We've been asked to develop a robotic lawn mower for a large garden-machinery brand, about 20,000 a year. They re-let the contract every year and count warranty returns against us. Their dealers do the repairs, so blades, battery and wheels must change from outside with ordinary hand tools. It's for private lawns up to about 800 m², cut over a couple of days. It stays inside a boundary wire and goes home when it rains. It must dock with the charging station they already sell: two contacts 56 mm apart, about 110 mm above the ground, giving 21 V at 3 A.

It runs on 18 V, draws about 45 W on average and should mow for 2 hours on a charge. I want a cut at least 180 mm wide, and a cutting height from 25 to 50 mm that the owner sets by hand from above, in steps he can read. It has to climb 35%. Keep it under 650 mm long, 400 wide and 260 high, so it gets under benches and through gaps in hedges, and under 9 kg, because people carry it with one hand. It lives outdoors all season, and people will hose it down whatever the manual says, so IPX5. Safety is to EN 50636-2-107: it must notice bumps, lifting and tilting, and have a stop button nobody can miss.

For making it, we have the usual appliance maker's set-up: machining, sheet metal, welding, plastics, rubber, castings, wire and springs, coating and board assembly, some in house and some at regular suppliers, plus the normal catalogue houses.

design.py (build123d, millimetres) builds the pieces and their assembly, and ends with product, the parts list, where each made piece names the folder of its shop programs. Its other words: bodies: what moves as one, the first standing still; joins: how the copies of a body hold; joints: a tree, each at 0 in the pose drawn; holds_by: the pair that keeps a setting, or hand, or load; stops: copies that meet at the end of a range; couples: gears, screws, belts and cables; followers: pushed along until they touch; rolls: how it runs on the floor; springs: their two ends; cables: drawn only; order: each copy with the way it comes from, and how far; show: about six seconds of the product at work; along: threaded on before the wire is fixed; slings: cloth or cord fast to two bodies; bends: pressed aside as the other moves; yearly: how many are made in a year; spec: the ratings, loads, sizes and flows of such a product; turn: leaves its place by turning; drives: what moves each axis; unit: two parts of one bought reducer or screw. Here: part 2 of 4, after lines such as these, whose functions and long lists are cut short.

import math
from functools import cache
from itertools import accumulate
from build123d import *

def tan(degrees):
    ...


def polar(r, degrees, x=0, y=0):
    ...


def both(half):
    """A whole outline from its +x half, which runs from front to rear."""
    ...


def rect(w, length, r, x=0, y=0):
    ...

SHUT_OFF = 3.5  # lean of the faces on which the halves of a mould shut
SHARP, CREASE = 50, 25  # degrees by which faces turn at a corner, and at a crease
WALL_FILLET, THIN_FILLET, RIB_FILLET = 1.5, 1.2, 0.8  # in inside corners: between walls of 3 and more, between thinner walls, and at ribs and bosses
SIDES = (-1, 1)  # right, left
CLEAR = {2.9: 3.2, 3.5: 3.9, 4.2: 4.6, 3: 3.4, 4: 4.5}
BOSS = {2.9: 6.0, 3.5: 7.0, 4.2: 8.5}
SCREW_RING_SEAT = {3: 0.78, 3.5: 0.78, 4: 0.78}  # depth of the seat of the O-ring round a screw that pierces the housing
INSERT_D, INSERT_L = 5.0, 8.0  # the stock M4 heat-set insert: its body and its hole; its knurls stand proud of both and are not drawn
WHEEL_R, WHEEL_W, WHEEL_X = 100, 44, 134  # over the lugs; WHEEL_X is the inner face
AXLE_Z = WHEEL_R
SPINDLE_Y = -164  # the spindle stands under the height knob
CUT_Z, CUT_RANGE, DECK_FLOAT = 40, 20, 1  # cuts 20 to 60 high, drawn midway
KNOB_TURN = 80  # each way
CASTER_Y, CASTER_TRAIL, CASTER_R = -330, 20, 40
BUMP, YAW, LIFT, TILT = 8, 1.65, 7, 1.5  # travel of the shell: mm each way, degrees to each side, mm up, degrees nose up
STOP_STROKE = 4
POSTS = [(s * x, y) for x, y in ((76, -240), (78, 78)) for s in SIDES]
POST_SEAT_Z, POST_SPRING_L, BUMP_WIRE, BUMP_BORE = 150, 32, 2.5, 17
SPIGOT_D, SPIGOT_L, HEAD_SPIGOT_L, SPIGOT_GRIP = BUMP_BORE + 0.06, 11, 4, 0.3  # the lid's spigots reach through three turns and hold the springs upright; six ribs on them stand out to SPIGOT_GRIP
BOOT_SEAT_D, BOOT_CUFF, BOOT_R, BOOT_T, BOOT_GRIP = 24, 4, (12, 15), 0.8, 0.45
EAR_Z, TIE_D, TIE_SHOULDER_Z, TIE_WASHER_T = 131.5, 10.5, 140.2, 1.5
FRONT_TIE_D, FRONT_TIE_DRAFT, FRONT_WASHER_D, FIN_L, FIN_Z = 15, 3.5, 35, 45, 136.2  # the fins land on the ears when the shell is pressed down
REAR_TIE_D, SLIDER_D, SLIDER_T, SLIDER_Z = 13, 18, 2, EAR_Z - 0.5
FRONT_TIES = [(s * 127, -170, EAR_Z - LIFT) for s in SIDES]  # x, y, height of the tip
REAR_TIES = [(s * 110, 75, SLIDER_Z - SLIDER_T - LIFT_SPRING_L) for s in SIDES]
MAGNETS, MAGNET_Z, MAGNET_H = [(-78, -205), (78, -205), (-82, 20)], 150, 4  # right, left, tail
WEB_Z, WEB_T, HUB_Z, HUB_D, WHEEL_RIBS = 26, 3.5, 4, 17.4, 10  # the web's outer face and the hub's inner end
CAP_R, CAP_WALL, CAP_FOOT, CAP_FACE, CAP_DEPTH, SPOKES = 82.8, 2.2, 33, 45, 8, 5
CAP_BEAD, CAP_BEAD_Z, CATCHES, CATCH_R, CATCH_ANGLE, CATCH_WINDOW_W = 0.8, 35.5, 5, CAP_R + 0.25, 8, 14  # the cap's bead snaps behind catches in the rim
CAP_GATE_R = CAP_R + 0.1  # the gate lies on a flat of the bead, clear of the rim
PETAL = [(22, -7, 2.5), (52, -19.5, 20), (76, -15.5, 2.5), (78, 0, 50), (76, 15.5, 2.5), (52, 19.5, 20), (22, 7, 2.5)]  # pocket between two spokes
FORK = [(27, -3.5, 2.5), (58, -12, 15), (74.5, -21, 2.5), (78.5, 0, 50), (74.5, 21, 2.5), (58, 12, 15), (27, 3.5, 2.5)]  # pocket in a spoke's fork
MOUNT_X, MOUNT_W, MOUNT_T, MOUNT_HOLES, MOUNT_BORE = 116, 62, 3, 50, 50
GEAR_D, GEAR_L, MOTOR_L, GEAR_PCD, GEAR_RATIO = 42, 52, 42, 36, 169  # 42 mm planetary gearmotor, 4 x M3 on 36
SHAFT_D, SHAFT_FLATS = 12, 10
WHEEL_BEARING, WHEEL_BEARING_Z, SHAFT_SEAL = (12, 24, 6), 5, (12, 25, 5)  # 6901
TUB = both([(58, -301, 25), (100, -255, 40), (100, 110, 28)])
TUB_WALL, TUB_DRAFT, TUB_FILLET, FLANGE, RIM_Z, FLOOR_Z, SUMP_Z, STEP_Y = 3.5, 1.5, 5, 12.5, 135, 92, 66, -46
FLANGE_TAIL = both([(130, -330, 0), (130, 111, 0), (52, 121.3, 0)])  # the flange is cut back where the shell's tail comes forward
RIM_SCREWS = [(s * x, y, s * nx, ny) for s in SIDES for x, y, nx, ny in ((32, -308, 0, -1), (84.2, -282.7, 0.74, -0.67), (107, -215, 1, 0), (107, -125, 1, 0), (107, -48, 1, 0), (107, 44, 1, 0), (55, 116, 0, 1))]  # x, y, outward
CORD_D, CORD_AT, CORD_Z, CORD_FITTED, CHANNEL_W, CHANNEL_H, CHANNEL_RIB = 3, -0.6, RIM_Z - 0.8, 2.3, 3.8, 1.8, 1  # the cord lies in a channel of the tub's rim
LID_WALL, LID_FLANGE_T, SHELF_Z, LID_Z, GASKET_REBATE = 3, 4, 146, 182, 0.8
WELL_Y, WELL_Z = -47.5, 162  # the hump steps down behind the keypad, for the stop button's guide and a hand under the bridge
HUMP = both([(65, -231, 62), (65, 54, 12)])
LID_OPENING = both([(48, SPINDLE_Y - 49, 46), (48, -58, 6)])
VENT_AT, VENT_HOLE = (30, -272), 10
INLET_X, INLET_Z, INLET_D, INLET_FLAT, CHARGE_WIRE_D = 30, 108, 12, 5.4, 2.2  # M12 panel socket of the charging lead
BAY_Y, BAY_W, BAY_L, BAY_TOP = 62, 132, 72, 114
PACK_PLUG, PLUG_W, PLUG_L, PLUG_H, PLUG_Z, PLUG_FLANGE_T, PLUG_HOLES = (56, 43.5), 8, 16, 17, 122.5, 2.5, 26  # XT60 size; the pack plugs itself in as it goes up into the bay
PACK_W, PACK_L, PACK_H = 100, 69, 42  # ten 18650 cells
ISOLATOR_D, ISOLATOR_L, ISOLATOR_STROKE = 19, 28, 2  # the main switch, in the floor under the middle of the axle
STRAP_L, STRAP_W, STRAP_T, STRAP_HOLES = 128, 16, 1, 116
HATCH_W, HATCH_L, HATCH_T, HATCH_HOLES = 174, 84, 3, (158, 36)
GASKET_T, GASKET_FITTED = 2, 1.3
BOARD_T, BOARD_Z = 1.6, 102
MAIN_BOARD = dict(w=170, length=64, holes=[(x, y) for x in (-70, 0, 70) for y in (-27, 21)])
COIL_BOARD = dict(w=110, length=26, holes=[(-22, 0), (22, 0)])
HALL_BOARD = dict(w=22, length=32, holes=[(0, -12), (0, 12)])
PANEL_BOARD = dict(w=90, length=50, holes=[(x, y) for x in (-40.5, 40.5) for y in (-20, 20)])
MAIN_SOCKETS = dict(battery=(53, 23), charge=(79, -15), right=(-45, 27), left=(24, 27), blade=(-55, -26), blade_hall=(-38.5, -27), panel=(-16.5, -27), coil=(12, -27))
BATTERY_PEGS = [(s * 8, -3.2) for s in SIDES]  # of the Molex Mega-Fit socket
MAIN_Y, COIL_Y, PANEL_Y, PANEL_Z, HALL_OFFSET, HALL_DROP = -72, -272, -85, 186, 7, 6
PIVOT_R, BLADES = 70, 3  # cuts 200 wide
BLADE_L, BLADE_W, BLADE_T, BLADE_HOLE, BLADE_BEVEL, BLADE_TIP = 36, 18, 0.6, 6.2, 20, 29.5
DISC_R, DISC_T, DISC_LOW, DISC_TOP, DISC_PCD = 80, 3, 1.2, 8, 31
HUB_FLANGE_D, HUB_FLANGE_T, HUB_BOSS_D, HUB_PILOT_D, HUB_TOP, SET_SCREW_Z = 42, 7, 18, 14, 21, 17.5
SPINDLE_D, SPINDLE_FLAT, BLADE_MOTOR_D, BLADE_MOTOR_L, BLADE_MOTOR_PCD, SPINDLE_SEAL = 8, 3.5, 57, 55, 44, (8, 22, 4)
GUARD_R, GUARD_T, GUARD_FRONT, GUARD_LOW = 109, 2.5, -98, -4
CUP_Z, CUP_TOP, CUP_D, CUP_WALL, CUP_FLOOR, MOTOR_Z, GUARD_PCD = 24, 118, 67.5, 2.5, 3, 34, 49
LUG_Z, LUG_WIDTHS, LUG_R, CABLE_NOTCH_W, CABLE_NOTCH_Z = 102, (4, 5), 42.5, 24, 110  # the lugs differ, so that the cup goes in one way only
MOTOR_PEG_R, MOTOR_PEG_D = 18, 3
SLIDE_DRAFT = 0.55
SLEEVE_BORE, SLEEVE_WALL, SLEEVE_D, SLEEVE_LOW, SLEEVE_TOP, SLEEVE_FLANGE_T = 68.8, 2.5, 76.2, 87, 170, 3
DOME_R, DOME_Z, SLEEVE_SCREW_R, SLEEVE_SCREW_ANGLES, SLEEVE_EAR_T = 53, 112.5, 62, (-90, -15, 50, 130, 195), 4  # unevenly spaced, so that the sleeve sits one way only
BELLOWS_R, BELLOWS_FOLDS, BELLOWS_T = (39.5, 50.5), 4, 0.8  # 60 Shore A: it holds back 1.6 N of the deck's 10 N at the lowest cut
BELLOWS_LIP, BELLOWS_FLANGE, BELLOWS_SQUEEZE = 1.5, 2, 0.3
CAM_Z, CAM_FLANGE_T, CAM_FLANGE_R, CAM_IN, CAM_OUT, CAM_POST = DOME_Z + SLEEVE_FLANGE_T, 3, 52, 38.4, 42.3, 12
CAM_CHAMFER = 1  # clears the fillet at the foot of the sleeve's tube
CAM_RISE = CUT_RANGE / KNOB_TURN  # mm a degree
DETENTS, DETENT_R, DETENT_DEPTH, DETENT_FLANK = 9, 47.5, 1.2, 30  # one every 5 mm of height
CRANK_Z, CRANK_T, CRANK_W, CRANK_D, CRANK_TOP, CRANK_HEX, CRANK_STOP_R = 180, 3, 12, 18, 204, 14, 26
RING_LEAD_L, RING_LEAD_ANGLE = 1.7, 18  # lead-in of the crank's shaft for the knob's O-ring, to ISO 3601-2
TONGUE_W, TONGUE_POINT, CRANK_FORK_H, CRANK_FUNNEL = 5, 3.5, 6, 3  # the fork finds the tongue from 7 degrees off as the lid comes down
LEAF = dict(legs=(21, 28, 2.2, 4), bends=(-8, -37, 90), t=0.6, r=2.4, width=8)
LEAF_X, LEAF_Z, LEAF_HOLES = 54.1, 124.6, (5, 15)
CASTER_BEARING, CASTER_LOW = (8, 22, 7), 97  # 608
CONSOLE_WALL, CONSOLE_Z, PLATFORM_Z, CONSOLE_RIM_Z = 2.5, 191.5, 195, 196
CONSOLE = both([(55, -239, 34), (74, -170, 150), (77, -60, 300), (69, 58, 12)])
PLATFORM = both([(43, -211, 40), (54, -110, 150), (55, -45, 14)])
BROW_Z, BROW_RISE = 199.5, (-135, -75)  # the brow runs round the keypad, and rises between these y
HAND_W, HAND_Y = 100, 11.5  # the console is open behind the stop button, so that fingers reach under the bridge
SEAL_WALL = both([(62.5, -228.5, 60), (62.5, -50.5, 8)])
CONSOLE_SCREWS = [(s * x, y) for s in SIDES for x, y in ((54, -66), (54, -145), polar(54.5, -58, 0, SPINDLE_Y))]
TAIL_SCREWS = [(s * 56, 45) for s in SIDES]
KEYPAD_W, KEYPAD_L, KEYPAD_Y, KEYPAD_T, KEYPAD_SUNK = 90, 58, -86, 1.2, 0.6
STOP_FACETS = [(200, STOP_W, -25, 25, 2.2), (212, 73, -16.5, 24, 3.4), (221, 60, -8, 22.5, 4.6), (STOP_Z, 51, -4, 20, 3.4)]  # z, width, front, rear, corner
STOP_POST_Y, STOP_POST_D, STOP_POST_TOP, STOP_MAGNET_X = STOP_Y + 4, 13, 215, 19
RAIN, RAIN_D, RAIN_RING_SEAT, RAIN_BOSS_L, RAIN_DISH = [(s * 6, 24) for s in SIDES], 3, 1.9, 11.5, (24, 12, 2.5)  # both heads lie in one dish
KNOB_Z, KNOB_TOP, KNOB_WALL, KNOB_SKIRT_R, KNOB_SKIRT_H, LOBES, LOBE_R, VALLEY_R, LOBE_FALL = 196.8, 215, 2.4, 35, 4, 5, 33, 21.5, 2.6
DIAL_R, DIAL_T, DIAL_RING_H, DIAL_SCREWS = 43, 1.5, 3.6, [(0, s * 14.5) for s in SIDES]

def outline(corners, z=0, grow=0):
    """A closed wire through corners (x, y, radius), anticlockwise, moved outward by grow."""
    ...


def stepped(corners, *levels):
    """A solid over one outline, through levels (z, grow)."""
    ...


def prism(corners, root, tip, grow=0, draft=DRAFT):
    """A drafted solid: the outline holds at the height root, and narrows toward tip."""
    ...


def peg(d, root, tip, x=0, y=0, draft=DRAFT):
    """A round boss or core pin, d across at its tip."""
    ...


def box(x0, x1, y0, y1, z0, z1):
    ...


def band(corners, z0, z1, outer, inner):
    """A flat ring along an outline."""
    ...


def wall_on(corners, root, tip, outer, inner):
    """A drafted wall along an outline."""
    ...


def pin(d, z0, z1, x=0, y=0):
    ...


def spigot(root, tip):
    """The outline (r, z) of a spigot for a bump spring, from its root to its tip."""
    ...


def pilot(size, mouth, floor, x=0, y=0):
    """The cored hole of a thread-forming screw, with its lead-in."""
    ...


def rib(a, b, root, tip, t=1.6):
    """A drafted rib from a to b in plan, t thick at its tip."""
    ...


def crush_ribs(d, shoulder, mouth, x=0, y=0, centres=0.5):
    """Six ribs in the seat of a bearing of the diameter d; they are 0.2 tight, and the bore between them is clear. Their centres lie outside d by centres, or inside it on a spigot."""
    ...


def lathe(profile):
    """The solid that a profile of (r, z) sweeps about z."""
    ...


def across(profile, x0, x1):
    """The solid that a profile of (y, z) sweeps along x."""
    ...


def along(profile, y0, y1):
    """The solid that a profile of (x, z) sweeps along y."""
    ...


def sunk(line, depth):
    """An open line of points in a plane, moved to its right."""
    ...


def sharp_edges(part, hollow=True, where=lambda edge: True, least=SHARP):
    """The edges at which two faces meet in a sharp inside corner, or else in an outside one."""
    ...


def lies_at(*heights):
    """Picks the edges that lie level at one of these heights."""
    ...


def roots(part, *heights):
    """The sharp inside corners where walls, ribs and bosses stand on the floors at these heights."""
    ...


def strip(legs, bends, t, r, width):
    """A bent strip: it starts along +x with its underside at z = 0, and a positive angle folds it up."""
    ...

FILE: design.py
def cap_form(wall=0):
    """The wheel cap's face with its pockets, or the room behind it."""
    face, r = CAP_FACE - wall, CAP_R - wall
    skirt = [(0, CAP_FOOT - 1), (r, CAP_FOOT - 1)] if wall else [(0, CAP_FOOT), (r - 0.2, CAP_FOOT), (r + CAP_BEAD, CAP_BEAD_Z - 1), (r + CAP_BEAD, CAP_BEAD_Z), (r, CAP_BEAD_Z)]
    centre = [(19 - wall / 2, face), (17.5 - wall / 2, face + 2), (13.5 + wall / 2, face + 2), (12.5 + wall / 2, face + 0.8), (0, face + 1.2)]
    with BuildPart() as cap:
        add(lathe([*skirt, (r - 0.2, face - 0.8), (r - 0.8, face), *centre]))
        pockets = [stepped(pocket, (CAP_FACE - depth - wall, -1.8 + wall * 0.8), (CAP_FACE + 3, 0.5 + wall * 0.9)) for pocket, depth in ((FORK, CAP_DEPTH - 1), (PETAL, CAP_DEPTH))]
        with PolarLocations(0, SPOKES):
            add([pockets[0], Rot(0, 0, 180 / SPOKES) * pockets[1]], mode=Mode.SUBTRACT)
    return cap.part


def make_wheel_cap():
    with BuildPart() as cap:
        add(cap_form())
        add(cap_form(CAP_WALL), mode=Mode.SUBTRACT)
        add(along([(CAP_GATE_R - 0.05, CAP_FOOT), (CAP_R + 2, CAP_FOOT), (CAP_R + 2, CAP_BEAD_Z), (CAP_GATE_R, CAP_BEAD_Z)], -20, 20), mode=Mode.SUBTRACT)
    return cap.part


def make_mount():
    _, seat, width = WHEEL_BEARING
    step, seal, r = WHEEL_BEARING_Z + width, SHAFT_SEAL[1] / 2, MOUNT_BORE / 2 - 0.1
    end = step + SHAFT_SEAL[2] + 0.6
    with BuildPart() as mount:
        add(prism(rect(MOUNT_W, MOUNT_W, 6), 0, MOUNT_T))
        add(peg(seat + 5.6, 1, end))
        add(lathe([(GEAR_D / 2 + 0.4, 0), (GEAR_D / 2 + 0.6, -7), (r - 0.8, -7), (r - 0.1, -6), (r, 0)]))
        with PolarLocations(0, 4, 45):
            add(rib((seat / 2 + 1, 0), (29, 0), 1, 8, 2))
        add(lathe([(0, 0), (seat / 2 + 0.05, 0), (seat / 2 + 0.05, 2.2), (seat / 2 - 2, 2.2), (seat / 2 - 2, WHEEL_BEARING_Z), (seat / 2 + 0.12, WHEEL_BEARING_Z),
                   (seat / 2 + 0.18, step), (seal - 0.1, step), (seal - 0.05, end - 0.6), (seal + 0.5, end), (0, end)]), mode=Mode.SUBTRACT)
        add(crush_ribs(seat, WHEEL_BEARING_Z, step))
        with PolarLocations(GEAR_PCD / 2, 4):
            add(pin(5.4, -1, SCREW_RING_SEAT[3]), mode=Mode.SUBTRACT)
        with Locations((0, 0, MOUNT_T)):
            with GridLocations(MOUNT_HOLES, MOUNT_HOLES, 2, 2):
                Hole(CLEAR[4.2] / 2, MOUNT_T)
            with PolarLocations(GEAR_PCD / 2, 4):
                Hole(CLEAR[3] / 2, MOUNT_T)
    return mount.part


def make_gear_case():
    with BuildPart() as case:
        r = GEAR_D / 2
        add(lathe([(4.5, -GEAR_L), (r, -GEAR_L), (r, 0), (12, 0), (12, 2), (SHAFT_D / 2 + 0.05, 2), (SHAFT_D / 2 + 0.05, -8), (17, -8), (17, 2 - GEAR_L), (4.5, 2 - GEAR_L)]))
        add([pin(3, -7, 0, *polar(GEAR_PCD / 2, 90 * k)) for k in range(4)], mode=Mode.SUBTRACT)
    return case.part


def make_gear_output():
    shoulder, end, r = WHEEL_X - MOUNT_X + HUB_Z, WHEEL_X - MOUNT_X + WEB_Z - 0.2, SHAFT_D / 2 - 0.011  # f6: the bearing slides on and is bonded, so that no press force goes through the gears
    with BuildPart() as output:
        add(lathe([(0, -40), (4.5, -40), (4.5, 2.2 - GEAR_L), (16.5, 2.2 - GEAR_L), (16.5, -8.2), (r, -8.2), (r, end - 0.5), (r - 0.5, end), (4, end), (4, end + 12), (3.3, end + 12.7), (0, end + 12.7)]))
        add([box(s * SHAFT_FLATS / 2, s * 9, -9, 9, shoulder, end + 1) for s in SIDES], mode=Mode.SUBTRACT)
    return output.part


def make_wheel_stator():
    z0, z1, r = -GEAR_L - MOTOR_L, -GEAR_L, GEAR_D / 2
    with BuildPart() as stator:
        add(lathe([(0, z0), (r - 1.5, z0), (r, z0 + 1.5), (r, z1 - 0.6), (r - 0.6, z1), (2.05, z1), (2.05, z1 - 4), (11, z1 - 4), (11, z0 + 8), (2.05, z0 + 8), (2.05, z0 + 3), (0, z0 + 3)]))
    return stator.part


def make_wheel_rotor():
    z0, z1 = -GEAR_L - MOTOR_L, -GEAR_L
    with BuildPart() as rotor:
        add(lathe([(0, z0 + 3.2), (2, z0 + 3.2), (2, z0 + 8.2), (10.5, z0 + 8.2), (10.5, z1 - 4.2), (2, z1 - 4.2), (2, z1 + 2.5), (4, z1 + 2.5), (4, z1 + 10), (0, z1 + 10)]))
    return rotor.part


# ================================================================ chassis
BAY = rect(BAY_W, BAY_L, 10, 0, BAY_Y)
STRAP_Z = BAY_TOP - PACK_H
STRAP_SCREWS = [(s * STRAP_HOLES / 2, BAY_Y) for s in SIDES]
HATCH_SCREWS = [(s * HATCH_HOLES[0] / 2, BAY_Y + k * HATCH_HOLES[1] / 2) for s in SIDES for k in SIDES]
LEAF_SCREWS = [(LEAF_X - d, SPINDLE_Y - DETENT_R) for d in LEAF_HOLES]
FLOOR_BOARD_SCREWS = [(x, at + y) for board, at in ((MAIN_BOARD, MAIN_Y), (COIL_BOARD, COIL_Y)) for x, y in board["holes"]]
AXLES = [Plane((s * MOUNT_X, 0, AXLE_Z), (0, 0, 1), (s, 0, 0)).location for s in SIDES]
MOUNT_SCREWS = [polar(MOUNT_HOLES / math.sqrt(2), 45 + 90 * k) for k in range(4)]
SLEEVE_SCREWS = [polar(SLEEVE_SCREW_R, a, 0, SPINDLE_Y) for a in SLEEVE_SCREW_ANGLES]
COLLAR_Z = DOME_Z - BELLOWS_FLANGE + BELLOWS_SQUEEZE  # the ridge on which the sleeve clamps the bellows
PLUG_SCREWS = [(PACK_PLUG[0], PACK_PLUG[1] + s * PLUG_HOLES / 2) for s in SIDES]
PLUG_OUTLINE = both([(PLUG_W / 2 - 2.5, -PLUG_L / 2, 0.5), (PLUG_W / 2, 2.5 - PLUG_L / 2, 0.5), (PLUG_W / 2, PLUG_L / 2, 0.5)])
INLET = Pos(INLET_X, TUB[0][1] + (RIM_Z - INLET_Z) * tan(TUB_DRAFT), INLET_Z) * Rot(90 + TUB_DRAFT, 0, 0)  # z outward from the front wall


def tub_form(wall=0):
    """The tub without its fittings: deep round the motors and the battery, raised over the cutter."""
    with BuildPart() as form:
        add(prism(TUB, RIM_Z, SUMP_Z + wall, -wall, TUB_DRAFT))
        add(across([(-320, 60), (STEP_Y + 10 + wall, 60), (STEP_Y + 0.7 * wall, FLOOR_Z + wall), (-320, FLOOR_Z + wall)], -120, 120), mode=Mode.SUBTRACT)
        fillet(sharp_edges(form.part), TUB_FILLET + wall)
        fillet(sharp_edges(form.part, False, lambda e: e.center().Z < RIM_Z - 1), TUB_FILLET - wall)
        add(peg(2 * (DOME_R + wall), FLOOR_Z - 1, COLLAR_Z - TUB_WALL + wall, 0, SPINDLE_Y), mode=Mode.SUBTRACT)
        add(prism(BAY, SUMP_Z - 1, BAY_TOP + wall, wall), mode=Mode.SUBTRACT)
        fillet(roots(form.part, BAY_TOP + wall), THIN_FILLET + wall)
        if wall:
            fillet(sharp_edges(form.part, False, lies_at(FLOOR_Z + wall, SUMP_Z + wall)), WALL_FILLET)
    return form.part


def rim_flange(z):
    """The flange of tub or lid, from the rim to the height z."""
    return prism(TUB, RIM_Z, z, FLANGE) & prism(FLANGE_TAIL, RIM_Z, z)


def motor_bosses():
    """Round the seat of a motor mount, about the axle."""
    return [peg(BOSS[4.2], -22, 0, x, y).fuse(rib((0.7 * x, 0.7 * y), (x, y), -22, 0, 2)) for x, y in MOUNT_SCREWS]


def motor_housing_holes():
    r = MOUNT_BORE / 2
    bore = lathe([(0, -23), (r - 0.15, -23), (r, -8), (r + 0.05, -2.8), (r + 1.55, -2.8), (r + 1.55, -0.4), (r + 1.95, 0), (r + 1.95, 1), (0, 1)])
    return [bore, *(pilot(4.2, 0, -17, x, y) for x, y in MOUNT_SCREWS)]


def inlet_hole():
    """With a flat that keeps the socket from turning."""
    hole = peg(INLET_D + 0.2, 1, -TUB_WALL - 0.3, draft=2.5)
    return INLET * hole.cut(along([(INLET_FLAT + 0.1, -5), (9, -5), (9, 2), (INLET_FLAT + 0.3, 2)], -9, 9))


def make_tub():
    w, floor, (_, seat, width) = TUB_WALL, FLOOR_Z + TUB_WALL, CASTER_BEARING
    with BuildPart() as tub:
        add([tub_form(), rim_flange(RIM_Z - w)])
        fillet(roots(tub.part, RIM_Z - w), WALL_FILLET)
        add([axle * peg(MOUNT_BORE + 7, -22, 0) for axle in AXLES])
        fillet(tub.edges(Select.NEW), THIN_FILLET)
        add([axle * boss for axle in AXLES for boss in motor_bosses()])
        add([peg(BOSS[4.2], RIM_Z - 1, RIM_Z - 14, x, y).fuse(rib((x, y), (x - 8.5 * nx, y - 8.5 * ny), RIM_Z - 1, RIM_Z - 12)) for x, y, nx, ny in RIM_SCREWS])
        # ears that limit the shell's travel; the stout front ties reach their stop first
        hole = TIE_D + 0.4 + 2 * BUMP
        for ties, reach, half in ((FRONT_TIES, hole / 2 + 6.5, FRONT_WASHER_D / 2 + BUMP + 2), (REAR_TIES, 11, SLIDER_D / 2 + BUMP + 2)):
            for s, (x, y, _) in zip(SIDES, ties):
                add(prism(rect(abs(x) + reach - 94, 2 * half + 5, 6, (x + s * (reach + 94)) / 2, y), RIM_Z, EAR_Z))
                add([rib((s * 94, y + k * half), (x + s * (reach - 5), y + k * half), RIM_Z - 1, RIM_Z - 11, 2) for k in SIDES])
        add([peg(hole, RIM_Z + 0.1, EAR_Z - 0.1, x, y) for x, y, _ in FRONT_TIES], mode=Mode.SUBTRACT)
        add([prism(rect(TIE_D + 1, hole + 2, 5, x, y), RIM_Z + 0.1, EAR_Z - 0.1) for x, y, _ in REAR_TIES], mode=Mode.SUBTRACT)
        # caster head
        add([peg(seat + 5, RIM_Z, CASTER_LOW, 0, CASTER_Y, 0.6), prism(rect(24, 26, 2, 0, CASTER_Y + 13), RIM_Z, RIM_Z - w)])
        add([rib((s * 9, CASTER_Y + 7), (s * 9, CASTER_Y + 32), RIM_Z - 1, CASTER_LOW + 2, 2.2) for s in SIDES])
        add([tub_form(w), inlet_hole()], mode=Mode.SUBTRACT)
        neck = box(-12, 12, CASTER_Y + 13, TUB[0][1] + 2, CASTER_LOW + 2, RIM_Z - w + 0.5)
        fillet(sharp_edges(tub.part, where=lambda e: neck.is_inside(e.center())), RIB_FILLET)
        outer, inner = CORD_AT + CHANNEL_W / 2, CORD_AT - CHANNEL_W / 2
        add(wall_on(TUB, RIM_Z, CORD_Z + CHANNEL_H, outer + CHANNEL_RIB, inner - CHANNEL_RIB + 0.1))
        add(wall_on(TUB, CORD_Z + CHANNEL_H, CORD_Z, outer, inner), mode=Mode.SUBTRACT)
        r, low = seat / 2 + 0.12, CASTER_LOW + width
        add(Pos(0, CASTER_Y) * lathe([(0, CASTER_LOW), (r + 0.5, CASTER_LOW), (r + 0.06, CASTER_LOW + 0.5), (r, low), (r - 1.6, low), (r - 1.3, RIM_Z - width), (r, RIM_Z - width), (r + 0.06, RIM_Z - 0.5), (r + 0.5, RIM_Z), (0, RIM_Z)]), mode=Mode.SUBTRACT)
        add(crush_ribs(seat, low, CASTER_LOW, 0, CASTER_Y) + crush_ribs(seat, RIM_Z - width, RIM_Z, 0, CASTER_Y))
        add([axle * hole for axle in AXLES for hole in motor_housing_holes()], mode=Mode.SUBTRACT)
        add([pilot(4.2, RIM_Z, RIM_Z - 11.5, x, y) for x, y, *_ in RIM_SCREWS], mode=Mode.SUBTRACT)
        # open collar for the bellows, and bosses for the guide sleeve
        r, top, seat_z = DOME_R, COLLAR_Z, DOME_Z + SLEEVE_EAR_T - SLEEVE_FLANGE_T
        add(Pos(0, SPINDLE_Y) * lathe([(0, top - w - 1), (r, top - w - 1), (r, top - w), (r - 0.03, top - w / 2), (r + 0.3, top), (r + 1.8, top), (r + 4, top - 1.2), (r + 4, top + 1), (0, top + 1)]), mode=Mode.SUBTRACT)
        add([peg(BOSS[3.5], floor - 1, seat_z, *at, 0.6).fuse(rib(polar(r + 1, a, 0, SPINDLE_Y), at, floor - 1, top - 2, 2)) for a, at in zip(SLEEVE_SCREW_ANGLES, SLEEVE_SCREWS)])
        # floor ribs, and bosses for the boards and the detent spring
        add([rib(polar(DOME_R + 1.5, a, 0, SPINDLE_Y), polar(reach, a, 0, SPINDLE_Y), floor - 1, floor + 6, 2) for a, reach in ((0, 97), (180, 97), (-35, 118), (-145, 118), (25, 107), (155, 107), (-90, 90))])
        add([peg(BOSS[2.9], floor - 1, BOARD_Z, x, y) for x, y in FLOOR_BOARD_SCREWS] + [peg(BOSS[2.9] + 0.6, floor - 1, LEAF_Z, x, y, 0.6) for x, y in LEAF_SCREWS])
        add([pilot(2.9, BOARD_Z, floor - 0.5, x, y) for x, y in FLOOR_BOARD_SCREWS] + [pilot(2.9, LEAF_Z, LEAF_Z - 8, x, y) for x, y in LEAF_SCREWS], mode=Mode.SUBTRACT)
        add([pilot(3.5, seat_z, floor + 1, x, y) for x, y in SLEEVE_SCREWS], mode=Mode.SUBTRACT)
        add([peg(2.8, FLOOR_Z - 1, LEAF_Z - 10, x, y) for x, y in LEAF_SCREWS], mode=Mode.SUBTRACT)
        # battery bay
        add([peg(BOSS[3.5], BAY_TOP + 1, STRAP_Z, x, y, 0.6) for x, y in STRAP_SCREWS] + [peg(2 * INSERT_D, SUMP_Z + 1, SUMP_Z + INSERT_L + 5, x, y) for x, y in HATCH_SCREWS])
        fillet(roots(tub.part, SUMP_Z + w), RIB_FILLET)
        locators = [((s * (PACK_W / 2 + 0.8), BAY_Y), (s * (BAY_W / 2 + 1), BAY_Y)) for s in SIDES]
        locators += [((x, BAY_Y + s * (PACK_L / 2 + 0.8)), (x, BAY_Y + s * (BAY_L / 2 + 1))) for s in SIDES for x in (-30, 30)]
        add([rib(a, b, BAY_TOP + 1, STRAP_Z + 2) for a, b in locators])
        add([hole for x, y in STRAP_SCREWS for hole in (pilot(3.5, STRAP_Z, STRAP_Z + 10.5, x, y), peg(3.3, BAY_TOP + w + 1, STRAP_Z + 12.5, x, y, 0.6))], mode=Mode.SUBTRACT)
        add([pin(INSERT_D, SUMP_Z - 1, SUMP_Z + INSERT_L + 2.5, x, y) for x, y in HATCH_SCREWS], mode=Mode.SUBTRACT)
        add([peg(BOSS[2.9], BAY_TOP + w - 1, PLUG_Z, x, y) for x, y in PLUG_SCREWS])
        add([pilot(2.9, PLUG_Z, PLUG_Z - 6.5, x, y) for x, y in PLUG_SCREWS], mode=Mode.SUBTRACT)
        add([Pos(*PACK_PLUG) * prism(PLUG_OUTLINE, BAY_TOP + w + 0.5, BAY_TOP - 0.5, 0.6), peg(ISOLATOR_D + 0.2, SUMP_Z + w + 1, SUMP_Z - 0.5)], mode=Mode.SUBTRACT)
    return tub.part


def lid_form(wall=0):
    with BuildPart() as form:
        add(stepped(TUB, (RIM_Z - 5 * bool(wall), -4 - wall), (SHELF_Z - 2 - wall / 2, -4.3 - wall), (SHELF_Z - wall, -6.3 - wall / 2)))
        add(prism(HUMP, SHELF_Z - 4, LID_Z - wall, -wall))
        add(across([(WELL_Y + 0.4 - wall, WELL_Z - wall), (70, WELL_Z - wall), (70, LID_Z + 1), (WELL_Y - wall, LID_Z + 1)], -70, 70), mode=Mode.SUBTRACT)
        fillet(roots(form.part, SHELF_Z - wall, WELL_Z - wall), WALL_FILLET + wall)
        if wall:
            fillet(sharp_edges(form.part, False, lambda e: e.center().Z > SHELF_Z), THIN_FILLET)
        r, top = BOOT_SEAT_D / 2, POST_SEAT_Z + SPIGOT_L
        seat = [(r + 0.04, SHELF_Z - 4), (r - 0.04, POST_SEAT_Z), *spigot(POST_SEAT_Z, top)]
        core = [(r - wall + 0.1, SHELF_Z - 4), (r - wall, POST_SEAT_Z - wall), (SPIGOT_D / 2 - wall + 0.1, POST_SEAT_Z - wall), (SPIGOT_D / 2 - wall, top - wall)]
        add([Pos(x, y) * lathe([(0, SHELF_Z - 4), *(core if wall else seat), (0, top - wall)]) for x, y in POSTS])
        r, top = STOP_POST_D / 2 - 0.8 * wall, STOP_POST_TOP - wall
        add(Pos(0, STOP_POST_Y) * lathe([(0, WELL_Z - 4), (r + (top - WELL_Z + 4) * tan(SLIDE_DRAFT), WELL_Z - 4), (r, top - 1), (r - 1, top), (0, top)]))
    return form.part


# Hall boards hang face down under the lid, with their sensors under the magnets. The front pair stand at right angles, and so tell from which side the shell was pushed.
HALLS = [Pos(x, y, z - LID_WALL - HALL_DROP) * Rot(0, 0, turn) * Pos(-HALL_OFFSET, 0) * Rot(180, 0, 0)
         for (x, y), z, turn in zip([*MAGNETS, (STOP_MAGNET_X, STOP_POST_Y)], (SHELF_Z, SHELF_Z, SHELF_Z, WELL_Z), (-135, -45, 180, 0))]
HALL_SCREWS = [tuple((place * Pos(x, y)).position) for place in HALLS for x, y in HALL_BOARD["holes"]]


def make_lid():
    w, seat, ceiling, recess = LID_WALL, CONSOLE_Z - CONSOLE_WALL, WELL_Z - LID_WALL, CHANNEL_W / 2 + CHANNEL_RIB + 0.3
    dish_w, dish_l, dish_h = RAIN_DISH
    with BuildPart() as lid:
        add(lid_form())
        add([rim_flange(RIM_Z + LID_FLANGE_T), stepped(TUB, (RIM_Z, CORD_AT - recess), (RIM_Z - 2.5, -TUB_WALL - 0.5), (RIM_Z - 3.5, -TUB_WALL - 1.4))])
        add([peg(BOSS[3.5], WELL_Z - 1, seat, x, y) for x, y in TAIL_SCREWS])
        fillet(roots(lid.part, RIM_Z + LID_FLANGE_T) + roots(lid.part, WELL_Z).filter_by(lambda e: abs(e.center().X) > STOP_POST_D), WALL_FILLET)  # not the post's, where the button lands
        add(wall_on(rect(dish_w, dish_l, 5, 0, RAIN[0][1]), WELL_Z - 1, WELL_Z + dish_h, 1.6, 0))
        add([one for x, y in POSTS for one in crush_ribs(BUMP_BORE + SPIGOT_GRIP, POST_SEAT_Z, POST_SEAT_Z + SPIGOT_L, x, y, -0.6)])
        add(lid_form(w), mode=Mode.SUBTRACT)
        add([band(TUB, RIM_Z, CORD_Z + CORD_FITTED, CORD_AT + recess, CORD_AT - recess), band(SEAL_WALL, LID_Z - GASKET_REBATE, LID_Z + 1, 12, -4)], mode=Mode.SUBTRACT)
        add([peg(BOSS[2.9], z + HALL_DROP + 1, z, x, y) for x, y, z in HALL_SCREWS] + [peg(RAIN_D + 5.2, ceiling + 1, WELL_Z - RAIN_BOSS_L, x, y) for x, y in RAIN])
        fillet(roots(lid.part, CORD_Z + CORD_FITTED, SHELF_Z - w, POST_SEAT_Z - w, POST_SEAT_Z + SPIGOT_L - w, ceiling), RIB_FILLET)
        # ribs steady the stop button's post
        add([rib(polar(5.5, a, 0, STOP_POST_Y), polar(reach, a, 0, STOP_POST_Y), ceiling + 1, ceiling - 4.5, 1.8) for a, reach in ((0, 63), (90, 30), (180, 63), (270, 32))])
        add([pilot(2.9, z, z + HALL_DROP + 1, x, y) for x, y, z in HALL_SCREWS], mode=Mode.SUBTRACT)
        add([hole for x, y in TAIL_SCREWS for hole in (pilot(3.5, seat, seat - 8, x, y), peg(3.2, ceiling - 1, seat - 10, x, y))], mode=Mode.SUBTRACT)
        add([prism(rect(TIE_D + 1.4, TIE_D + 3 + 2 * BUMP, 5, x, y), RIM_Z + 5, RIM_Z - 1) for x, y, _ in REAR_TIES], mode=Mode.SUBTRACT)
        add(prism(LID_OPENING, LID_Z + 1, LID_Z - w - 0.5), mode=Mode.SUBTRACT)
        add([pin(CLEAR[4.2], RIM_Z - 1, RIM_Z + 5, x, y) for x, y, *_ in RIM_SCREWS] + [pin(CLEAR[3.5], LID_Z - 4, LID_Z + 1, x, y) for x, y in CONSOLE_SCREWS], mode=Mode.SUBTRACT)
        add([pin(RAIN_D, WELL_Z - RAIN_BOSS_L, WELL_Z, x, y).fuse(pin(RAIN_D + 2.35, WELL_Z - RAIN_RING_SEAT, WELL_Z, x, y)) for x, y in RAIN] + [pin(VENT_HOLE, SHELF_Z - 4, SHELF_Z + 1, *VENT_AT)], mode=Mode.SUBTRACT)
    return lid.part


def make_rim_seal():
    path = outline(TUB, CORD_Z + CORD_FITTED / 2, CORD_AT)
    with BuildPart() as seal:
        with BuildSketch(Plane(path @ 0, z_dir=path % 0)):
            Circle(CORD_D / 2)
        sweep(path=path)
    return seal.part


def make_hatch():
    with BuildPart() as hatch:
        add(prism(rect(HATCH_W, HATCH_L, 16), 0, -HATCH_T, draft=2))
        add(wall_on(rect(BAY_W, BAY_L, 10), -1, GASKET_FITTED + 2.5, -0.5, -2.5))
        add([peg(8, -1, GASKET_FITTED, x, y - BAY_Y) for x, y in HATCH_SCREWS])
        add([rib((x, -BAY_L / 2 + 1.5), (x, BAY_L / 2 - 1.5), -1, 3, 1.8) for x in (-36, -12, 12, 36)])
        add([rib((9 - HATCH_W / 2, y), (HATCH_W / 2 - 9, y), -1, -HATCH_T - 10, 1.8) for y in (-38, -10, 10, 38)])  # keep the gasket squeezed between the screws
        add([pin(CLEAR[4], -HATCH_T, GASKET_FITTED, x, y - BAY_Y) for x, y in HATCH_SCREWS], mode=Mode.SUBTRACT)
    return hatch.part


def make_hatch_gasket():
    with BuildPart() as gasket:
        add(band(rect(BAY_W, BAY_L, 10), 0, GASKET_T, 5.5, -0.45))
    return gasket.part


def make_strap():
    with BuildPart() as strap:
        with BuildSketch():
            RectangleRounded(STRAP_L, STRAP_W, 3)
            with GridLocations(STRAP_HOLES, 0, 2, 1):
                Circle(CLEAR[3.5] / 2, mode=Mode.SUBTRACT)
        extrude(amount=STRAP_T)
    return strap.part


def make_battery():
    with BuildPart() as pack:
        Box(PACK_W, PACK_L, PACK_H, align=(Align.CENTER, Align.CENTER, Align.MIN))
        fillet(pack.edges().filter_by(Axis.Y), 8)
        fillet(sharp_edges(pack.part, False), WALL_FILLET)
        with Locations((PACK_PLUG[0], PACK_PLUG[1] - BAY_Y)):  # keyed socket, open upward: both poles and the thermistor
            top, floor = PACK_H - 1, PLUG_Z - PLUG_H - STRAP_Z - 0.5
            add(box(-12, PLUG_W / 2 + 2, -PLUG_L / 2 - 2, PLUG_L / 2 + 2, top - 17, top))
            add(stepped(PLUG_OUTLINE, (floor, 0.05), (top - 1.2, 0.05), (top, 1.2)), mode=Mode.SUBTRACT)
    return pack.part


def make_board(w, length, holes):
    with BuildPart() as board:
        with BuildSketch():
            RectangleRounded(w, length, 2)
            with Locations(*holes):
                Circle(CLEAR[2.9] / 2, mode=Mode.SUBTRACT)
        extrude(amount=BOARD_T)
    return board.part

def make_main_board():
    with BuildPart() as board:
        add(make_board(**MAIN_BOARD))
        with Locations(MAIN_SOCKETS["battery"]), Locations(*BATTERY_PEGS):
            Hole(1.5)
    return board.part


def make_coil_board():
    return make_board(**COIL_BOARD)


def make_hall_board():
    return make_board(**HALL_BOARD)


def make_panel_board():
    return make_board(**PANEL_BOARD)


# ================================================================ cutting deck and height setting
MOTOR_SCREWS = [polar(BLADE_MOTOR_PCD / 2, 90 * k) for k in range(4)]
GUARD_SCREWS = [polar(GUARD_PCD / 2, 45 + 90 * k) for k in range(4)]
MOTOR_PEG = polar(MOTOR_PEG_R, 45)
BLADE_ANGLES = [90 + 360 * k / BLADES for k in range(BLADES)]
DISC_SCREWS = [polar(DISC_PCD / 2, a) for a in BLADE_ANGLES]
BELLOWS_Z = CUT_Z + CUP_Z - BELLOWS_SQUEEZE / 2
COLLAR_R = SPINDLE_SEAL[1] / 2 + 3  # of the cup's collar, on which the guard is centred
RAMP_RISE = math.hypot(1, math.degrees(CAM_RISE) / (CAM_IN + 0.2))  # of a round toe's centre over a ramp, for each mm of its radius


def make_sleeve():
    """It guides the cup, carries the cam, and clamps the bellows onto the tub's collar."""
    rim, ear = CAM_FLANGE_R + 1.5, DOME_Z + SLEEVE_EAR_T
    with BuildPart() as sleeve:
        add(lathe([(0, DOME_Z), (rim + 3, DOME_Z), (rim + 2.8, CAM_Z + 4), (rim + 0.1, CAM_Z + 4), (rim, CAM_Z), (0, CAM_Z)]))
        add([peg(SLEEVE_BORE + 2 * SLEEVE_WALL, DOME_Z + 1, SLEEVE_LOW, draft=SLIDE_DRAFT), peg(SLEEVE_D - 1.1, CAM_Z - 1, SLEEVE_TOP, draft=SLIDE_DRAFT)])
        fillet(roots(sleeve.part, DOME_Z, CAM_Z), THIN_FILLET)
        for a in SLEEVE_SCREW_ANGLES:
            x, y = polar(SLEEVE_SCREW_R, a)
            add(Rot(0, 0, a) * prism([(rim + 1, -6, 0), (SLEEVE_SCREW_R + 6, -6, 5), (SLEEVE_SCREW_R + 6, 6, 5), (rim + 1, 6, 0)], DOME_Z, ear))
            add([pin(CLEAR[3.5], DOME_Z, ear, x, y), peg(BOSS[3.5] + 0.3, DOME_Z - 0.1, ear - SLEEVE_FLANGE_T, x, y, 15)], mode=Mode.SUBTRACT)
        add([peg(SLEEVE_BORE, SLEEVE_TOP, SLEEVE_LOW, draft=SLIDE_DRAFT), peg(SLEEVE_BORE, SLEEVE_TOP, SLEEVE_TOP - 2.5, draft=30)], mode=Mode.SUBTRACT)
        for s, width in zip(SIDES, LUG_WIDTHS):
            slot, foot = width / 2 + 0.3, CUT_Z - CUT_RANGE + LUG_Z
            add(across([(-slot, foot), (slot, foot), (slot + 0.45, SLEEVE_TOP - 1), (slot + 0.6, SLEEVE_TOP), (-slot - 0.6, SLEEVE_TOP), (-slot - 0.45, SLEEVE_TOP - 1)], 0, s * 42), mode=Mode.SUBTRACT)
    return sleeve.part


def make_cup():
    r, flare, seal = CUP_D / 2, (CUP_TOP - CUP_Z) * tan(SLIDE_DRAFT), SPINDLE_SEAL[1] / 2
    low, foot, floor, shoulder = CUP_Z - GUARD_T, CUP_Z + BELLOWS_LIP - BELLOWS_SQUEEZE, MOTOR_Z - CUP_FLOOR, CUP_Z - GUARD_T + SPINDLE_SEAL[2]
    with BuildPart() as cup:
        with BuildSketch(Plane.XZ):
            Polygon((seal + 0.4, low), (COLLAR_R - 0.4, low), (COLLAR_R, low + 0.4), (COLLAR_R + 0.1, floor), (r - CUP_WALL, floor), (r - CUP_WALL + 0.1, foot + 0.5), (r - CUP_WALL + 0.6, foot), (r - 0.5, foot), (r, foot + 0.5),
                    (r + flare, CUP_TOP), (r + flare - CUP_WALL, CUP_TOP), (r - CUP_WALL, MOTOR_Z + 1), (r - CUP_WALL - 1, MOTOR_Z), (seal + 0.4, MOTOR_Z), (seal, MOTOR_Z - 0.4), (seal, MOTOR_Z - 1.5),
                    (seal - 0.7, MOTOR_Z - 1.5), (seal - 0.8, shoulder), (seal, shoulder), (seal, low + 0.4), align=None)
        revolve()
        fillet(sharp_edges(cup.part, True, lies_at(MOTOR_Z, MOTOR_Z + 1), CREASE), THIN_FILLET)
        # two lugs run in the sleeve's slots and ride on the cam
        for s, width in zip(SIDES, LUG_WIDTHS):
            toe = LUG_Z + LUG_WIDTHS[0] / 2 + (width - LUG_WIDTHS[0]) / 2 * RAMP_RISE
            with BuildSketch(Plane.YZ.offset(s * (r - 1))):
                Polygon((-width / 2, toe), (width / 2, toe), (width / 2 + 0.14, CUP_TOP), (-width / 2 - 0.14, CUP_TOP), align=None)
                with Locations((0, toe)):
                    Circle(width / 2)
            extrude(amount=s * (LUG_R - r + 1))
        add(peg(2 * LUG_R + 10, LUG_Z - 1, CUP_TOP + 1).cut(peg(2 * LUG_R - 0.7, CUP_TOP + 1, LUG_Z - 1)), mode=Mode.SUBTRACT)
        add(cable_notch(), mode=Mode.SUBTRACT)
        # a peg clocks the motor, and a key the guard
        add([peg(MOTOR_PEG_D, MOTOR_Z - 1, MOTOR_Z + 3, *MOTOR_PEG), Rot(0, 0, 45) * rib((COLLAR_R - 1, 0), (COLLAR_R + 2.5, 0), floor + 1, low, 2.4)])
        add([peg(BOSS[3.5], floor + 1, CUP_Z, x, y) for x, y in GUARD_SCREWS])
        fillet(roots(cup.part, floor), RIB_FILLET)
        add([pilot(3.5, CUP_Z, CUP_Z + 8.2, x, y) for x, y in GUARD_SCREWS], mode=Mode.SUBTRACT)
        add([hole for x, y in MOTOR_SCREWS for hole in (pin(CLEAR[4], floor, MOTOR_Z, x, y), pin(6.5, floor - 1, floor + SCREW_RING_SEAT[4], x, y))], mode=Mode.SUBTRACT)
    return cup.part


def cable_notch():
    """In the cup's rim, at the rear."""
    return along(both([(CABLE_NOTCH_W / 2, CABLE_NOTCH_Z), (CABLE_NOTCH_W / 2 + 3, CUP_TOP + 1)]), 20, 40)


def guard_mouth():
    """The guard's wall is open in front, where the grass comes in."""
    return along(both([(92, GUARD_LOW - 1), (78, CUP_Z - GUARD_T)]), -120, -45)


def make_guard():
    low, bore = CUP_Z - GUARD_T, COLLAR_R + 0.2
    with BuildPart() as guard:
        with BuildSketch(Plane.XZ):
            Polygon((bore, low), (GUARD_R - 6.5, low), (GUARD_R - 3.5, low - 3), (GUARD_R - GUARD_T, GUARD_LOW), (GUARD_R, GUARD_LOW), (GUARD_R - 1, low - 2), (GUARD_R - 5.5, CUP_Z), (bore, CUP_Z), align=None)
        revolve()
        fillet(sharp_edges(guard.part, least=CREASE), 2 * WALL_FILLET)
        add(Rot(0, 0, 45) * box(0, COLLAR_R + 2.9, -1.4, 1.4, low, CUP_Z), mode=Mode.SUBTRACT)
        add(guard_mouth(), mode=Mode.SUBTRACT)
        add(box(-80, 80, GUARD_FRONT, -120, 0, 30), mode=Mode.SUBTRACT)
        with PolarLocations(0, 8, 22.5):
            add(rib((DOME_R + 2, 0), (GUARD_R - 10, 0), CUP_Z - 1, FLOOR_Z - CUT_Z - CUT_RANGE - DECK_FLOAT))  # the deck's upper stop
        fillet(roots(guard.part, CUP_Z), RIB_FILLET)
        add([pin(CLEAR[3.5], low - 1, CUP_Z + 1, x, y) for x, y in GUARD_SCREWS], mode=Mode.SUBTRACT)
    return guard.part


def make_bellows():
    """Its flange is clamped under the sleeve, and its beaded lip between cup and guard."""
    (inner, outer), t, top, bead = BELLOWS_R, BELLOWS_T, DOME_Z + BELLOWS_SQUEEZE / 2 - BELLOWS_Z, CUP_D / 2 - CUP_WALL - 0.2
    flange, pilot_r = top - BELLOWS_FLANGE, DOME_R - 0.3
    rise = (flange - 1.5 - t) / (2 * BELLOWS_FOLDS + 1)
    tips = [(r, t + k * rise + s * width / 2) for k in range(1, 2 * BELLOWS_FOLDS + 1) for r, width in [(outer, 0.9) if k % 2 else (inner, 2.2)] for s in SIDES]
    inside = [(CUP_D / 2 + 1.5, t), (inner - 1, t), *tips, (outer, flange - 1.5), (outer, top)]
    outside = sunk(inside, t)[1:-1]
    with BuildPart() as sleeve:
        with BuildSketch(Plane.XZ):
            Polygon((bead - 1.8, 0), *outside, (pilot_r, flange - 1.2), (pilot_r, flange), (DOME_R + 3.5, flange), (DOME_R + 3.5, top), *inside[::-1],
                    (CUP_D / 2 + 0.5, BELLOWS_LIP), (bead, BELLOWS_LIP), (bead - 0.3, 2 * BELLOWS_LIP), (bead - 1.8, 2 * BELLOWS_LIP), align=None)
        revolve()
    return sleeve.part


def make_blade_stator():
    r, top, bore = BLADE_MOTOR_D / 2, BLADE_MOTOR_L, SPINDLE_D / 2 + 0.05
    with BuildPart() as stator:
        add(lathe([(bore, -1.2), (10.95, -1.2), (10.95, 0), (r, 0), (r, top - 2), (r - 2, top), (0, top), (0, top - 3), (bore, top - 3), (bore, top - 10), (15, top - 10), (15, 9), (bore, 9)]))
        add([pin(MOTOR_PEG_D + 0.3, 0, 4, *MOTOR_PEG), *(pin(4, 0, 8.5, x, y) for x, y in MOTOR_SCREWS)], mode=Mode.SUBTRACT)
    return stator.part


def make_blade_rotor():
    r, top, tip = SPINDLE_D / 2, BLADE_MOTOR_L, DISC_TOP - 2 - MOTOR_Z
    with BuildPart() as rotor:
        add(lathe([(0, tip), (r - 0.5, tip), (r, tip + 0.5), (r, 9.2), (14.5, 9.2), (14.5, top - 10.2), (r, top - 10.2), (r, top - 3.2), (0, top - 3.2)]))
        add(box(-5, 5, -SPINDLE_FLAT, -6, SET_SCREW_Z - MOTOR_Z - 2.2, SET_SCREW_Z - MOTOR_Z + 2.2), mode=Mode.SUBTRACT)
    return rotor.part


def hub_outline():
    low, top, c = DISC_TOP - DISC_T, DISC_TOP + HUB_FLANGE_T, 0.4
    pilot_r, flange, boss = HUB_PILOT_D / 2 - 0.05, HUB_FLANGE_D / 2, HUB_BOSS_D / 2
    return [(pilot_r - c, low), (pilot_r, low + c), (pilot_r, DISC_TOP), (flange - c, DISC_TOP), (flange, DISC_TOP + c), (flange, top - c), (flange - c, top), (boss, top), (boss, HUB_TOP - c), (boss - c, HUB_TOP)]


def make_hub():
    r = SPINDLE_D / 2
    with BuildPart() as hub:
        with BuildSketch(Plane.XZ):
            Polygon((r, DISC_TOP - DISC_T), *hub_outline(), (r + 0.4, HUB_TOP), (r, HUB_TOP - 0.4), align=None)
        revolve()
        add([pin(4, DISC_TOP, DISC_TOP + HUB_FLANGE_T, x, y) for x, y in DISC_SCREWS], mode=Mode.SUBTRACT)
        add(Solid.make_cylinder(2, HUB_BOSS_D, Plane((0, 0, SET_SCREW_Z), z_dir=(0, -1, 0))), mode=Mode.SUBTRACT)
    return hub.part


def make_disc():
    low, bore = DISC_TOP - DISC_T, HUB_PILOT_D / 2
    pivots = [polar(PIVOT_R, a) for a in BLADE_ANGLES]
    with BuildPart() as disc:
        with BuildSketch(Plane.XZ):
            Polygon((bore, low), (26, low), (44, DISC_LOW), (DISC_R, DISC_LOW), (DISC_R - 0.2, DISC_LOW + 6), (DISC_R - 2.4, DISC_LOW + 6), (DISC_R - 2.8, DISC_LOW + DISC_T),
                    (44.3, DISC_LOW + DISC_T), (26.3, DISC_TOP), (bore, DISC_TOP), align=None)
        revolve()
        add([peg(2 * INSERT_D, DISC_LOW + 1, DISC_LOW + INSERT_L + 1, x, y) for x, y in pivots])
        add([rib(polar(34, a), polar(DISC_R - 1.5, a), DISC_LOW + 2.5, DISC_LOW + 5.6) for a in BLADE_ANGLES])
        add([pin(INSERT_D, 0, 12, x, y) for x, y in pivots] + [pin(CLEAR[4], 0, 12, x, y) for x, y in DISC_SCREWS], mode=Mode.SUBTRACT)
    return disc.part


def make_blade():
    w, ground = BLADE_W / 2, BLADE_T / tan(BLADE_BEVEL)
    with BuildPart() as blade:
        with BuildSketch(Plane.YZ.offset(BLADE_TIP)):
            Polygon((-w, 0), (w, 0), (w - ground, BLADE_T), (ground - w, BLADE_T), align=None)
        extrude(amount=-BLADE_L)
        Hole(BLADE_HOLE / 2, 2)
    return blade.part


BLADE_SCREW = dict(head=5.0, high=2.8, shoulder=3.0, neck=1.8, thread=7, socket=3, deep=1.8)  # radii and heights, but the socket across its flats


def make_blade_screw():
    s = BLADE_SCREW
    with BuildPart() as screw:
        with BuildSketch(Plane.XZ):
            tip = DISC_LOW + s["thread"]
            Polygon((0, -s["high"]), (s["head"] - 0.8, -s["high"]), (s["head"], 0.8 - s["high"]), (s["head"], 0), (s["shoulder"], 0), (s["shoulder"], DISC_LOW), (s["neck"], DISC_LOW),
                    (s["neck"], DISC_LOW + 0.7), (2, DISC_LOW + 0.9), (2, tip), (0, tip), align=None)
        revolve()
        with BuildSketch(Plane.XY.offset(-s["high"])):
            RegularPolygon(s["socket"] / 2, 6, major_radius=False)
        extrude(amount=s["deep"], mode=Mode.SUBTRACT)
    return screw.part


def make_cam():
    """A drum whose edge is two helical ramps; the lugs of the cup rest on them."""
    flange, top, reach = CAM_Z + CAM_FLANGE_T, CRANK_Z + CRANK_FORK_H + TONGUE_POINT, 90 - CAM_POST / 2
    lean = (top - CAM_Z) * tan(SLIDE_DRAFT)
    middle = CUT_Z + LUG_Z + LUG_WIDTHS[0] / 2 * (1 - RAMP_RISE)
    with BuildPart() as cam:
        with BuildSketch(Plane.XZ):
            Polygon((CAM_IN + CAM_CHAMFER, CAM_Z), (CAM_FLANGE_R, CAM_Z), (CAM_FLANGE_R - 0.1, flange), (CAM_OUT, flange), (CAM_OUT - lean, top), (CAM_IN + lean, top), (CAM_IN, CAM_Z + CAM_CHAMFER), align=None)
        revolve()
        fillet(roots(cam.part, flange), THIN_FILLET)
        over_ramp = Wire.make_polygon([(35, 0, 0), (46, 0, 0), (46, 0, 80), (35, 0, 80)])
        ramp = Solid.make_loft([Pos(0, 0, middle + a * CAM_RISE) * Rot(0, 0, a) * Rot(-0.7 * a / reach, 0, 0) * over_ramp for a in (reach * k / 7 for k in range(-7, 8))])
        with PolarLocations(0, 2):
            add(ramp, mode=Mode.SUBTRACT)
        # the rear post ends low; the front one has a pointed tongue for the crank
        add(box(-10, 10, 30, 50, middle + reach * CAM_RISE + 4, top + 2), mode=Mode.SUBTRACT)
        flank = [(TONGUE_W / 2 + 0.1, CRANK_Z - 0.5), (9, CRANK_Z - 0.5), (9, top + 1), (0.5, top + 1), (0.5, top), (TONGUE_W / 2, top - TONGUE_POINT)]
        add([along([(s * x, z) for x, z in flank], -50, -30) for s in SIDES], mode=Mode.SUBTRACT)
        apex = DETENT_DEPTH + 0.2
        notch = across([(0, flange - apex), *((s * (apex + 1) / tan(DETENT_FLANK), flange + 1) for s in (1, -1))], CAM_OUT + 0.8, CAM_FLANGE_R + 1)
        with PolarLocations(0, DETENTS, -90 - KNOB_TURN, 2 * KNOB_TURN, endpoint=True):
            add(notch & box(0, 60, -5, 5, flange - DETENT_DEPTH, flange + 2), mode=Mode.SUBTRACT)
    return cam.part


def make_leaf():
    with BuildPart() as leaf:
        add(strip(**LEAF))
        with Locations(*((x, 0, LEAF["t"]) for x in LEAF_HOLES)):
            Hole(CLEAR[2.9] / 2, 1)
    return leaf.part


BEARING_Z = CRANK_Z + CRANK_T + 2.5  # lower end of the knob's bearing in the console


def knob_key():
    """A hexagon that lacks its front corner, so that the knob goes on one way only."""
    corners = [Vector(*polar(CRANK_HEX / math.sqrt(3), 60 * k - 90)) for k in range(6)]
    front = [corners[0] + (corners[k] - corners[0]) * 0.2 for k in (-1, 1)]
    return [(p.X, p.Y, 1) for p in front + corners[1:]]


def fork_room():
    """The open slot of the crank's fork, and the funnel under it."""
    eye, slot = (CAM_IN + CAM_OUT) / 2, TONGUE_W / 2 + 0.25
    funnel = Solid.make_loft([outline(rect(2 * half, 12, 0, 0, y - eye), z) for half, y, z in ((slot + CRANK_FUNNEL, -2, CRANK_Z), (slot - 0.1, -3.6, CRANK_Z + CRANK_FUNNEL))])
    return funnel.fuse(stepped(rect(2 * slot, 12, 0, 0, -eye - 3.5), (CRANK_Z, 0), (CRANK_Z + CRANK_FORK_H, -0.06)))


def make_crank():
    r, arm, eye = CRANK_D / 2, CRANK_Z + CRANK_T, (CAM_IN + CAM_OUT) / 2
    with BuildPart() as crank:
        with BuildSketch(Plane.XZ) as section:
            lead_in = [(r - 0.12, KNOB_Z - RING_LEAD_L), (r - 0.12 - RING_LEAD_L * tan(RING_LEAD_ANGLE), KNOB_Z)]
            Polygon((0, CRANK_Z), (r + 2.6, CRANK_Z), (r + 2.5, BEARING_Z - 0.3), (r, BEARING_Z - 0.3), *lead_in, (0, KNOB_Z), align=None)
            fillet([v for v in section.vertices() if v.X > 0 and v.Y > PLATFORM_Z], 0.3)
        revolve()
        add(stepped(knob_key(), (KNOB_Z, 0), (CRANK_TOP - 0.6, -0.07), (CRANK_TOP, -0.5)))
        add(prism(rect(CRANK_W, eye + 3.5, 2, 0, -(eye + 3.5) / 2), CRANK_Z, arm))
        add(rib((0, -8), (0, 3 - eye), arm - 1, arm + 2))
        add(stepped(rect(TONGUE_W + 2 * CRANK_FUNNEL + 3.5, 9.5, 1, 0, 1 - eye), (CRANK_Z, 0), (arm, -0.05), (CRANK_Z + CRANK_FORK_H, -1.8)))
        add(fork_room(), mode=Mode.SUBTRACT)
        add(lathe([(0, CRANK_Z), (r - 0.7, CRANK_Z), (r - 0.8, arm + 0.5), (r - 2.8, arm + 2.5), (r - 3, KNOB_Z - 3.5), (4.7, KNOB_Z - 2), (4.6, CRANK_TOP - 2.5),
                   (CLEAR[3.5] / 2, CRANK_TOP - 2.5), (CLEAR[3.5] / 2, CRANK_TOP), (0, CRANK_TOP)]), mode=Mode.SUBTRACT)
        add(pin(5.9, CRANK_TOP - SCREW_RING_SEAT[3.5], CRANK_TOP), mode=Mode.SUBTRACT)
    return crank.part


def star(corner=3):
    """The knob's outline: one lobe points forward."""
    return [p for k in range(LOBES) for a in [360 * k / LOBES - 90] for p in ((*polar(LOBE_R, a - 13), corner), (*polar(LOBE_R, a + 13), corner), (*polar(VALLEY_R, a + 180 / LOBES), 8))]


def knob_crown(wall=0):
    """The lobes fall toward their tips."""
    top, tip = KNOB_TOP - wall, LOBE_R + 1
    return lathe([(0, KNOB_Z - 1), (tip, KNOB_Z - 1), (tip, top - LOBE_FALL * 1.3), (LOBE_R - 8, top), (0, top)])


def make_knob():
    w, r = KNOB_WALL, CRANK_D / 2
    with BuildPart() as knob:
        add(lathe([(0, KNOB_Z), (KNOB_SKIRT_R, KNOB_Z), (KNOB_SKIRT_R, KNOB_Z + KNOB_SKIRT_H - 1.5), (KNOB_SKIRT_R - 1.5, KNOB_Z + KNOB_SKIRT_H), (0, KNOB_Z + KNOB_SKIRT_H)]))
        add(stepped(star(), (KNOB_Z + 1, 0), (KNOB_TOP - 1.6, -0.7), (KNOB_TOP, -1.9)) & knob_crown())
        add(prism(star(4), KNOB_Z - 1, KNOB_TOP - w, -w + 0.1, 2) & knob_crown(w), mode=Mode.SUBTRACT)
        fillet(sharp_edges(knob.part, where=lambda e: e.center().Z > KNOB_Z + 2 * KNOB_SKIRT_H), RIB_FILLET)
        add(peg(2 * (KNOB_SKIRT_R - w), KNOB_Z - 1, KNOB_Z + KNOB_SKIRT_H - w), mode=Mode.SUBTRACT)
        add([peg(CRANK_HEX + 6.6, KNOB_TOP - 1, KNOB_Z), *(rib(polar(r + 0.5, a), polar(LOBE_R - 3, a), KNOB_TOP - 1, KNOB_Z + 6, 1.2) & knob_crown(w / 2) for a in range(-90, 270, 360 // LOBES))])
        add(prism(knob_key(), KNOB_Z - 1, KNOB_TOP - w, 0.11, 0.6), mode=Mode.SUBTRACT)
        add(peg(BOSS[3.5], KNOB_TOP - 1, CRANK_TOP))
        fillet(roots(knob.part, KNOB_TOP - w, KNOB_Z + KNOB_SKIRT_H), RIB_FILLET)
        add(pilot(3.5, CRANK_TOP, KNOB_TOP - w + 0.3), mode=Mode.SUBTRACT)
        # a shallow dish in the top, and a pointer on the front lobe
        add(prism(star(), KNOB_TOP + 1, KNOB_TOP - 0.5, -6.5, 45), mode=Mode.SUBTRACT)
        add(prism([(0, -23, 0.5), (3.5, -15, 0.5), (-3.5, -15, 0.5)], KNOB_TOP - 1, KNOB_TOP, draft=10))
    return knob.part


def dial_drain():
    """Under the ring, at the rear"""
    return along(both([(1.7, 0), (1.3, DIAL_T + 0.5)]), KNOB_SKIRT_R - 2, DIAL_R + 1)


def make_dial():
    with BuildPart() as dial:
        well = KNOB_SKIRT_R + 0.6
        add(lathe([(0, 0), (DIAL_R, 0), (DIAL_R, 1), (DIAL_R - 2, DIAL_RING_H), (well + 0.3, DIAL_RING_H), (well, DIAL_T), (0, DIAL_T)]))
        add(dial_drain(), mode=Mode.SUBTRACT)
        Hole(CRANK_D / 2 + 0.2, 3)
        with Locations(*DIAL_SCREWS):
            Hole(CLEAR[2.9] / 2, 3)
        with PolarLocations(DIAL_R - 4.6, DETENTS, -90 - KNOB_TURN, 2 * KNOB_TURN, endpoint=True):
            add(prism(rect(3.5, 1.2, 0.3), DIAL_RING_H + 0.1, DIAL_RING_H - 0.3, draft=10), mode=Mode.SUBTRACT)
    return dial.part


# ================================================================ console
PANEL_SCREWS = [(x, PANEL_Y + y) for x, y in PANEL_BOARD["holes"]]
STOP_FOOT = CONSOLE_Z - CONSOLE_WALL - 3
STOP_SLEEVE_Z = WELL_Z + STOP_STROKE  # the sleeve lands on the lid
STOP_MAGNET_Z = STOP_SLEEVE_Z + 0.8


def stop_outline(width, front, rear, corner):
    return both([(width / 2 - corner, front, 1), (width / 2, front + corner, 1), (width / 2, rear - corner, 1), (width / 2 - corner, rear, 1)])


STOP_OUTLINE = stop_outline(*STOP_FACETS[0][1:])


def tray_form(wall=0):
    """The console's floor, with its raised rim."""
    with BuildPart() as form:
        add(prism(CONSOLE, LID_Z + 2 - wall, CONSOLE_RIM_Z - wall, -wall, 2))
        add(stepped(CONSOLE, (CONSOLE_Z - wall, -9 + wall / 2), (CONSOLE_RIM_Z + 1, -3.5 + 1.1 * wall)), mode=Mode.SUBTRACT)
        if wall:
            fillet(sharp_edges(form.part, False, lies_at(CONSOLE_RIM_Z - wall)), RIB_FILLET)
    return form.part


def platform_form(wall=0):
    (start, crest), top = BROW_RISE, PLATFORM_Z - wall
    platform = stepped(PLATFORM, (CONSOLE_Z - 1 - wall, 4 - wall / 2), (top, -0.5 - wall / 2), (BROW_Z - wall, -2 - 0.8 * wall))
    recess = stepped(rect(KEYPAD_W, KEYPAD_L + 120, 10, 0, KEYPAD_Y - 60), (top, 1.5 + wall / 2), (BROW_Z + 1 - wall, 7 + wall / 2))
    return platform.cut(recess, across([(-240, top), (start, top), (crest, BROW_Z - wall), (crest, BROW_Z + 5), (-240, BROW_Z + 5)], -70, 70))


def console_form(wall=0):
    return tray_form(wall).fuse(platform_form(wall))


def hand_room():
    """The opening between the two horns of the console's tail."""
    return prism(rect(HAND_W, 80, 4, 0, HAND_Y + 40), CONSOLE_RIM_Z + 1, LID_Z + 1, 0.7, SHUT_OFF)
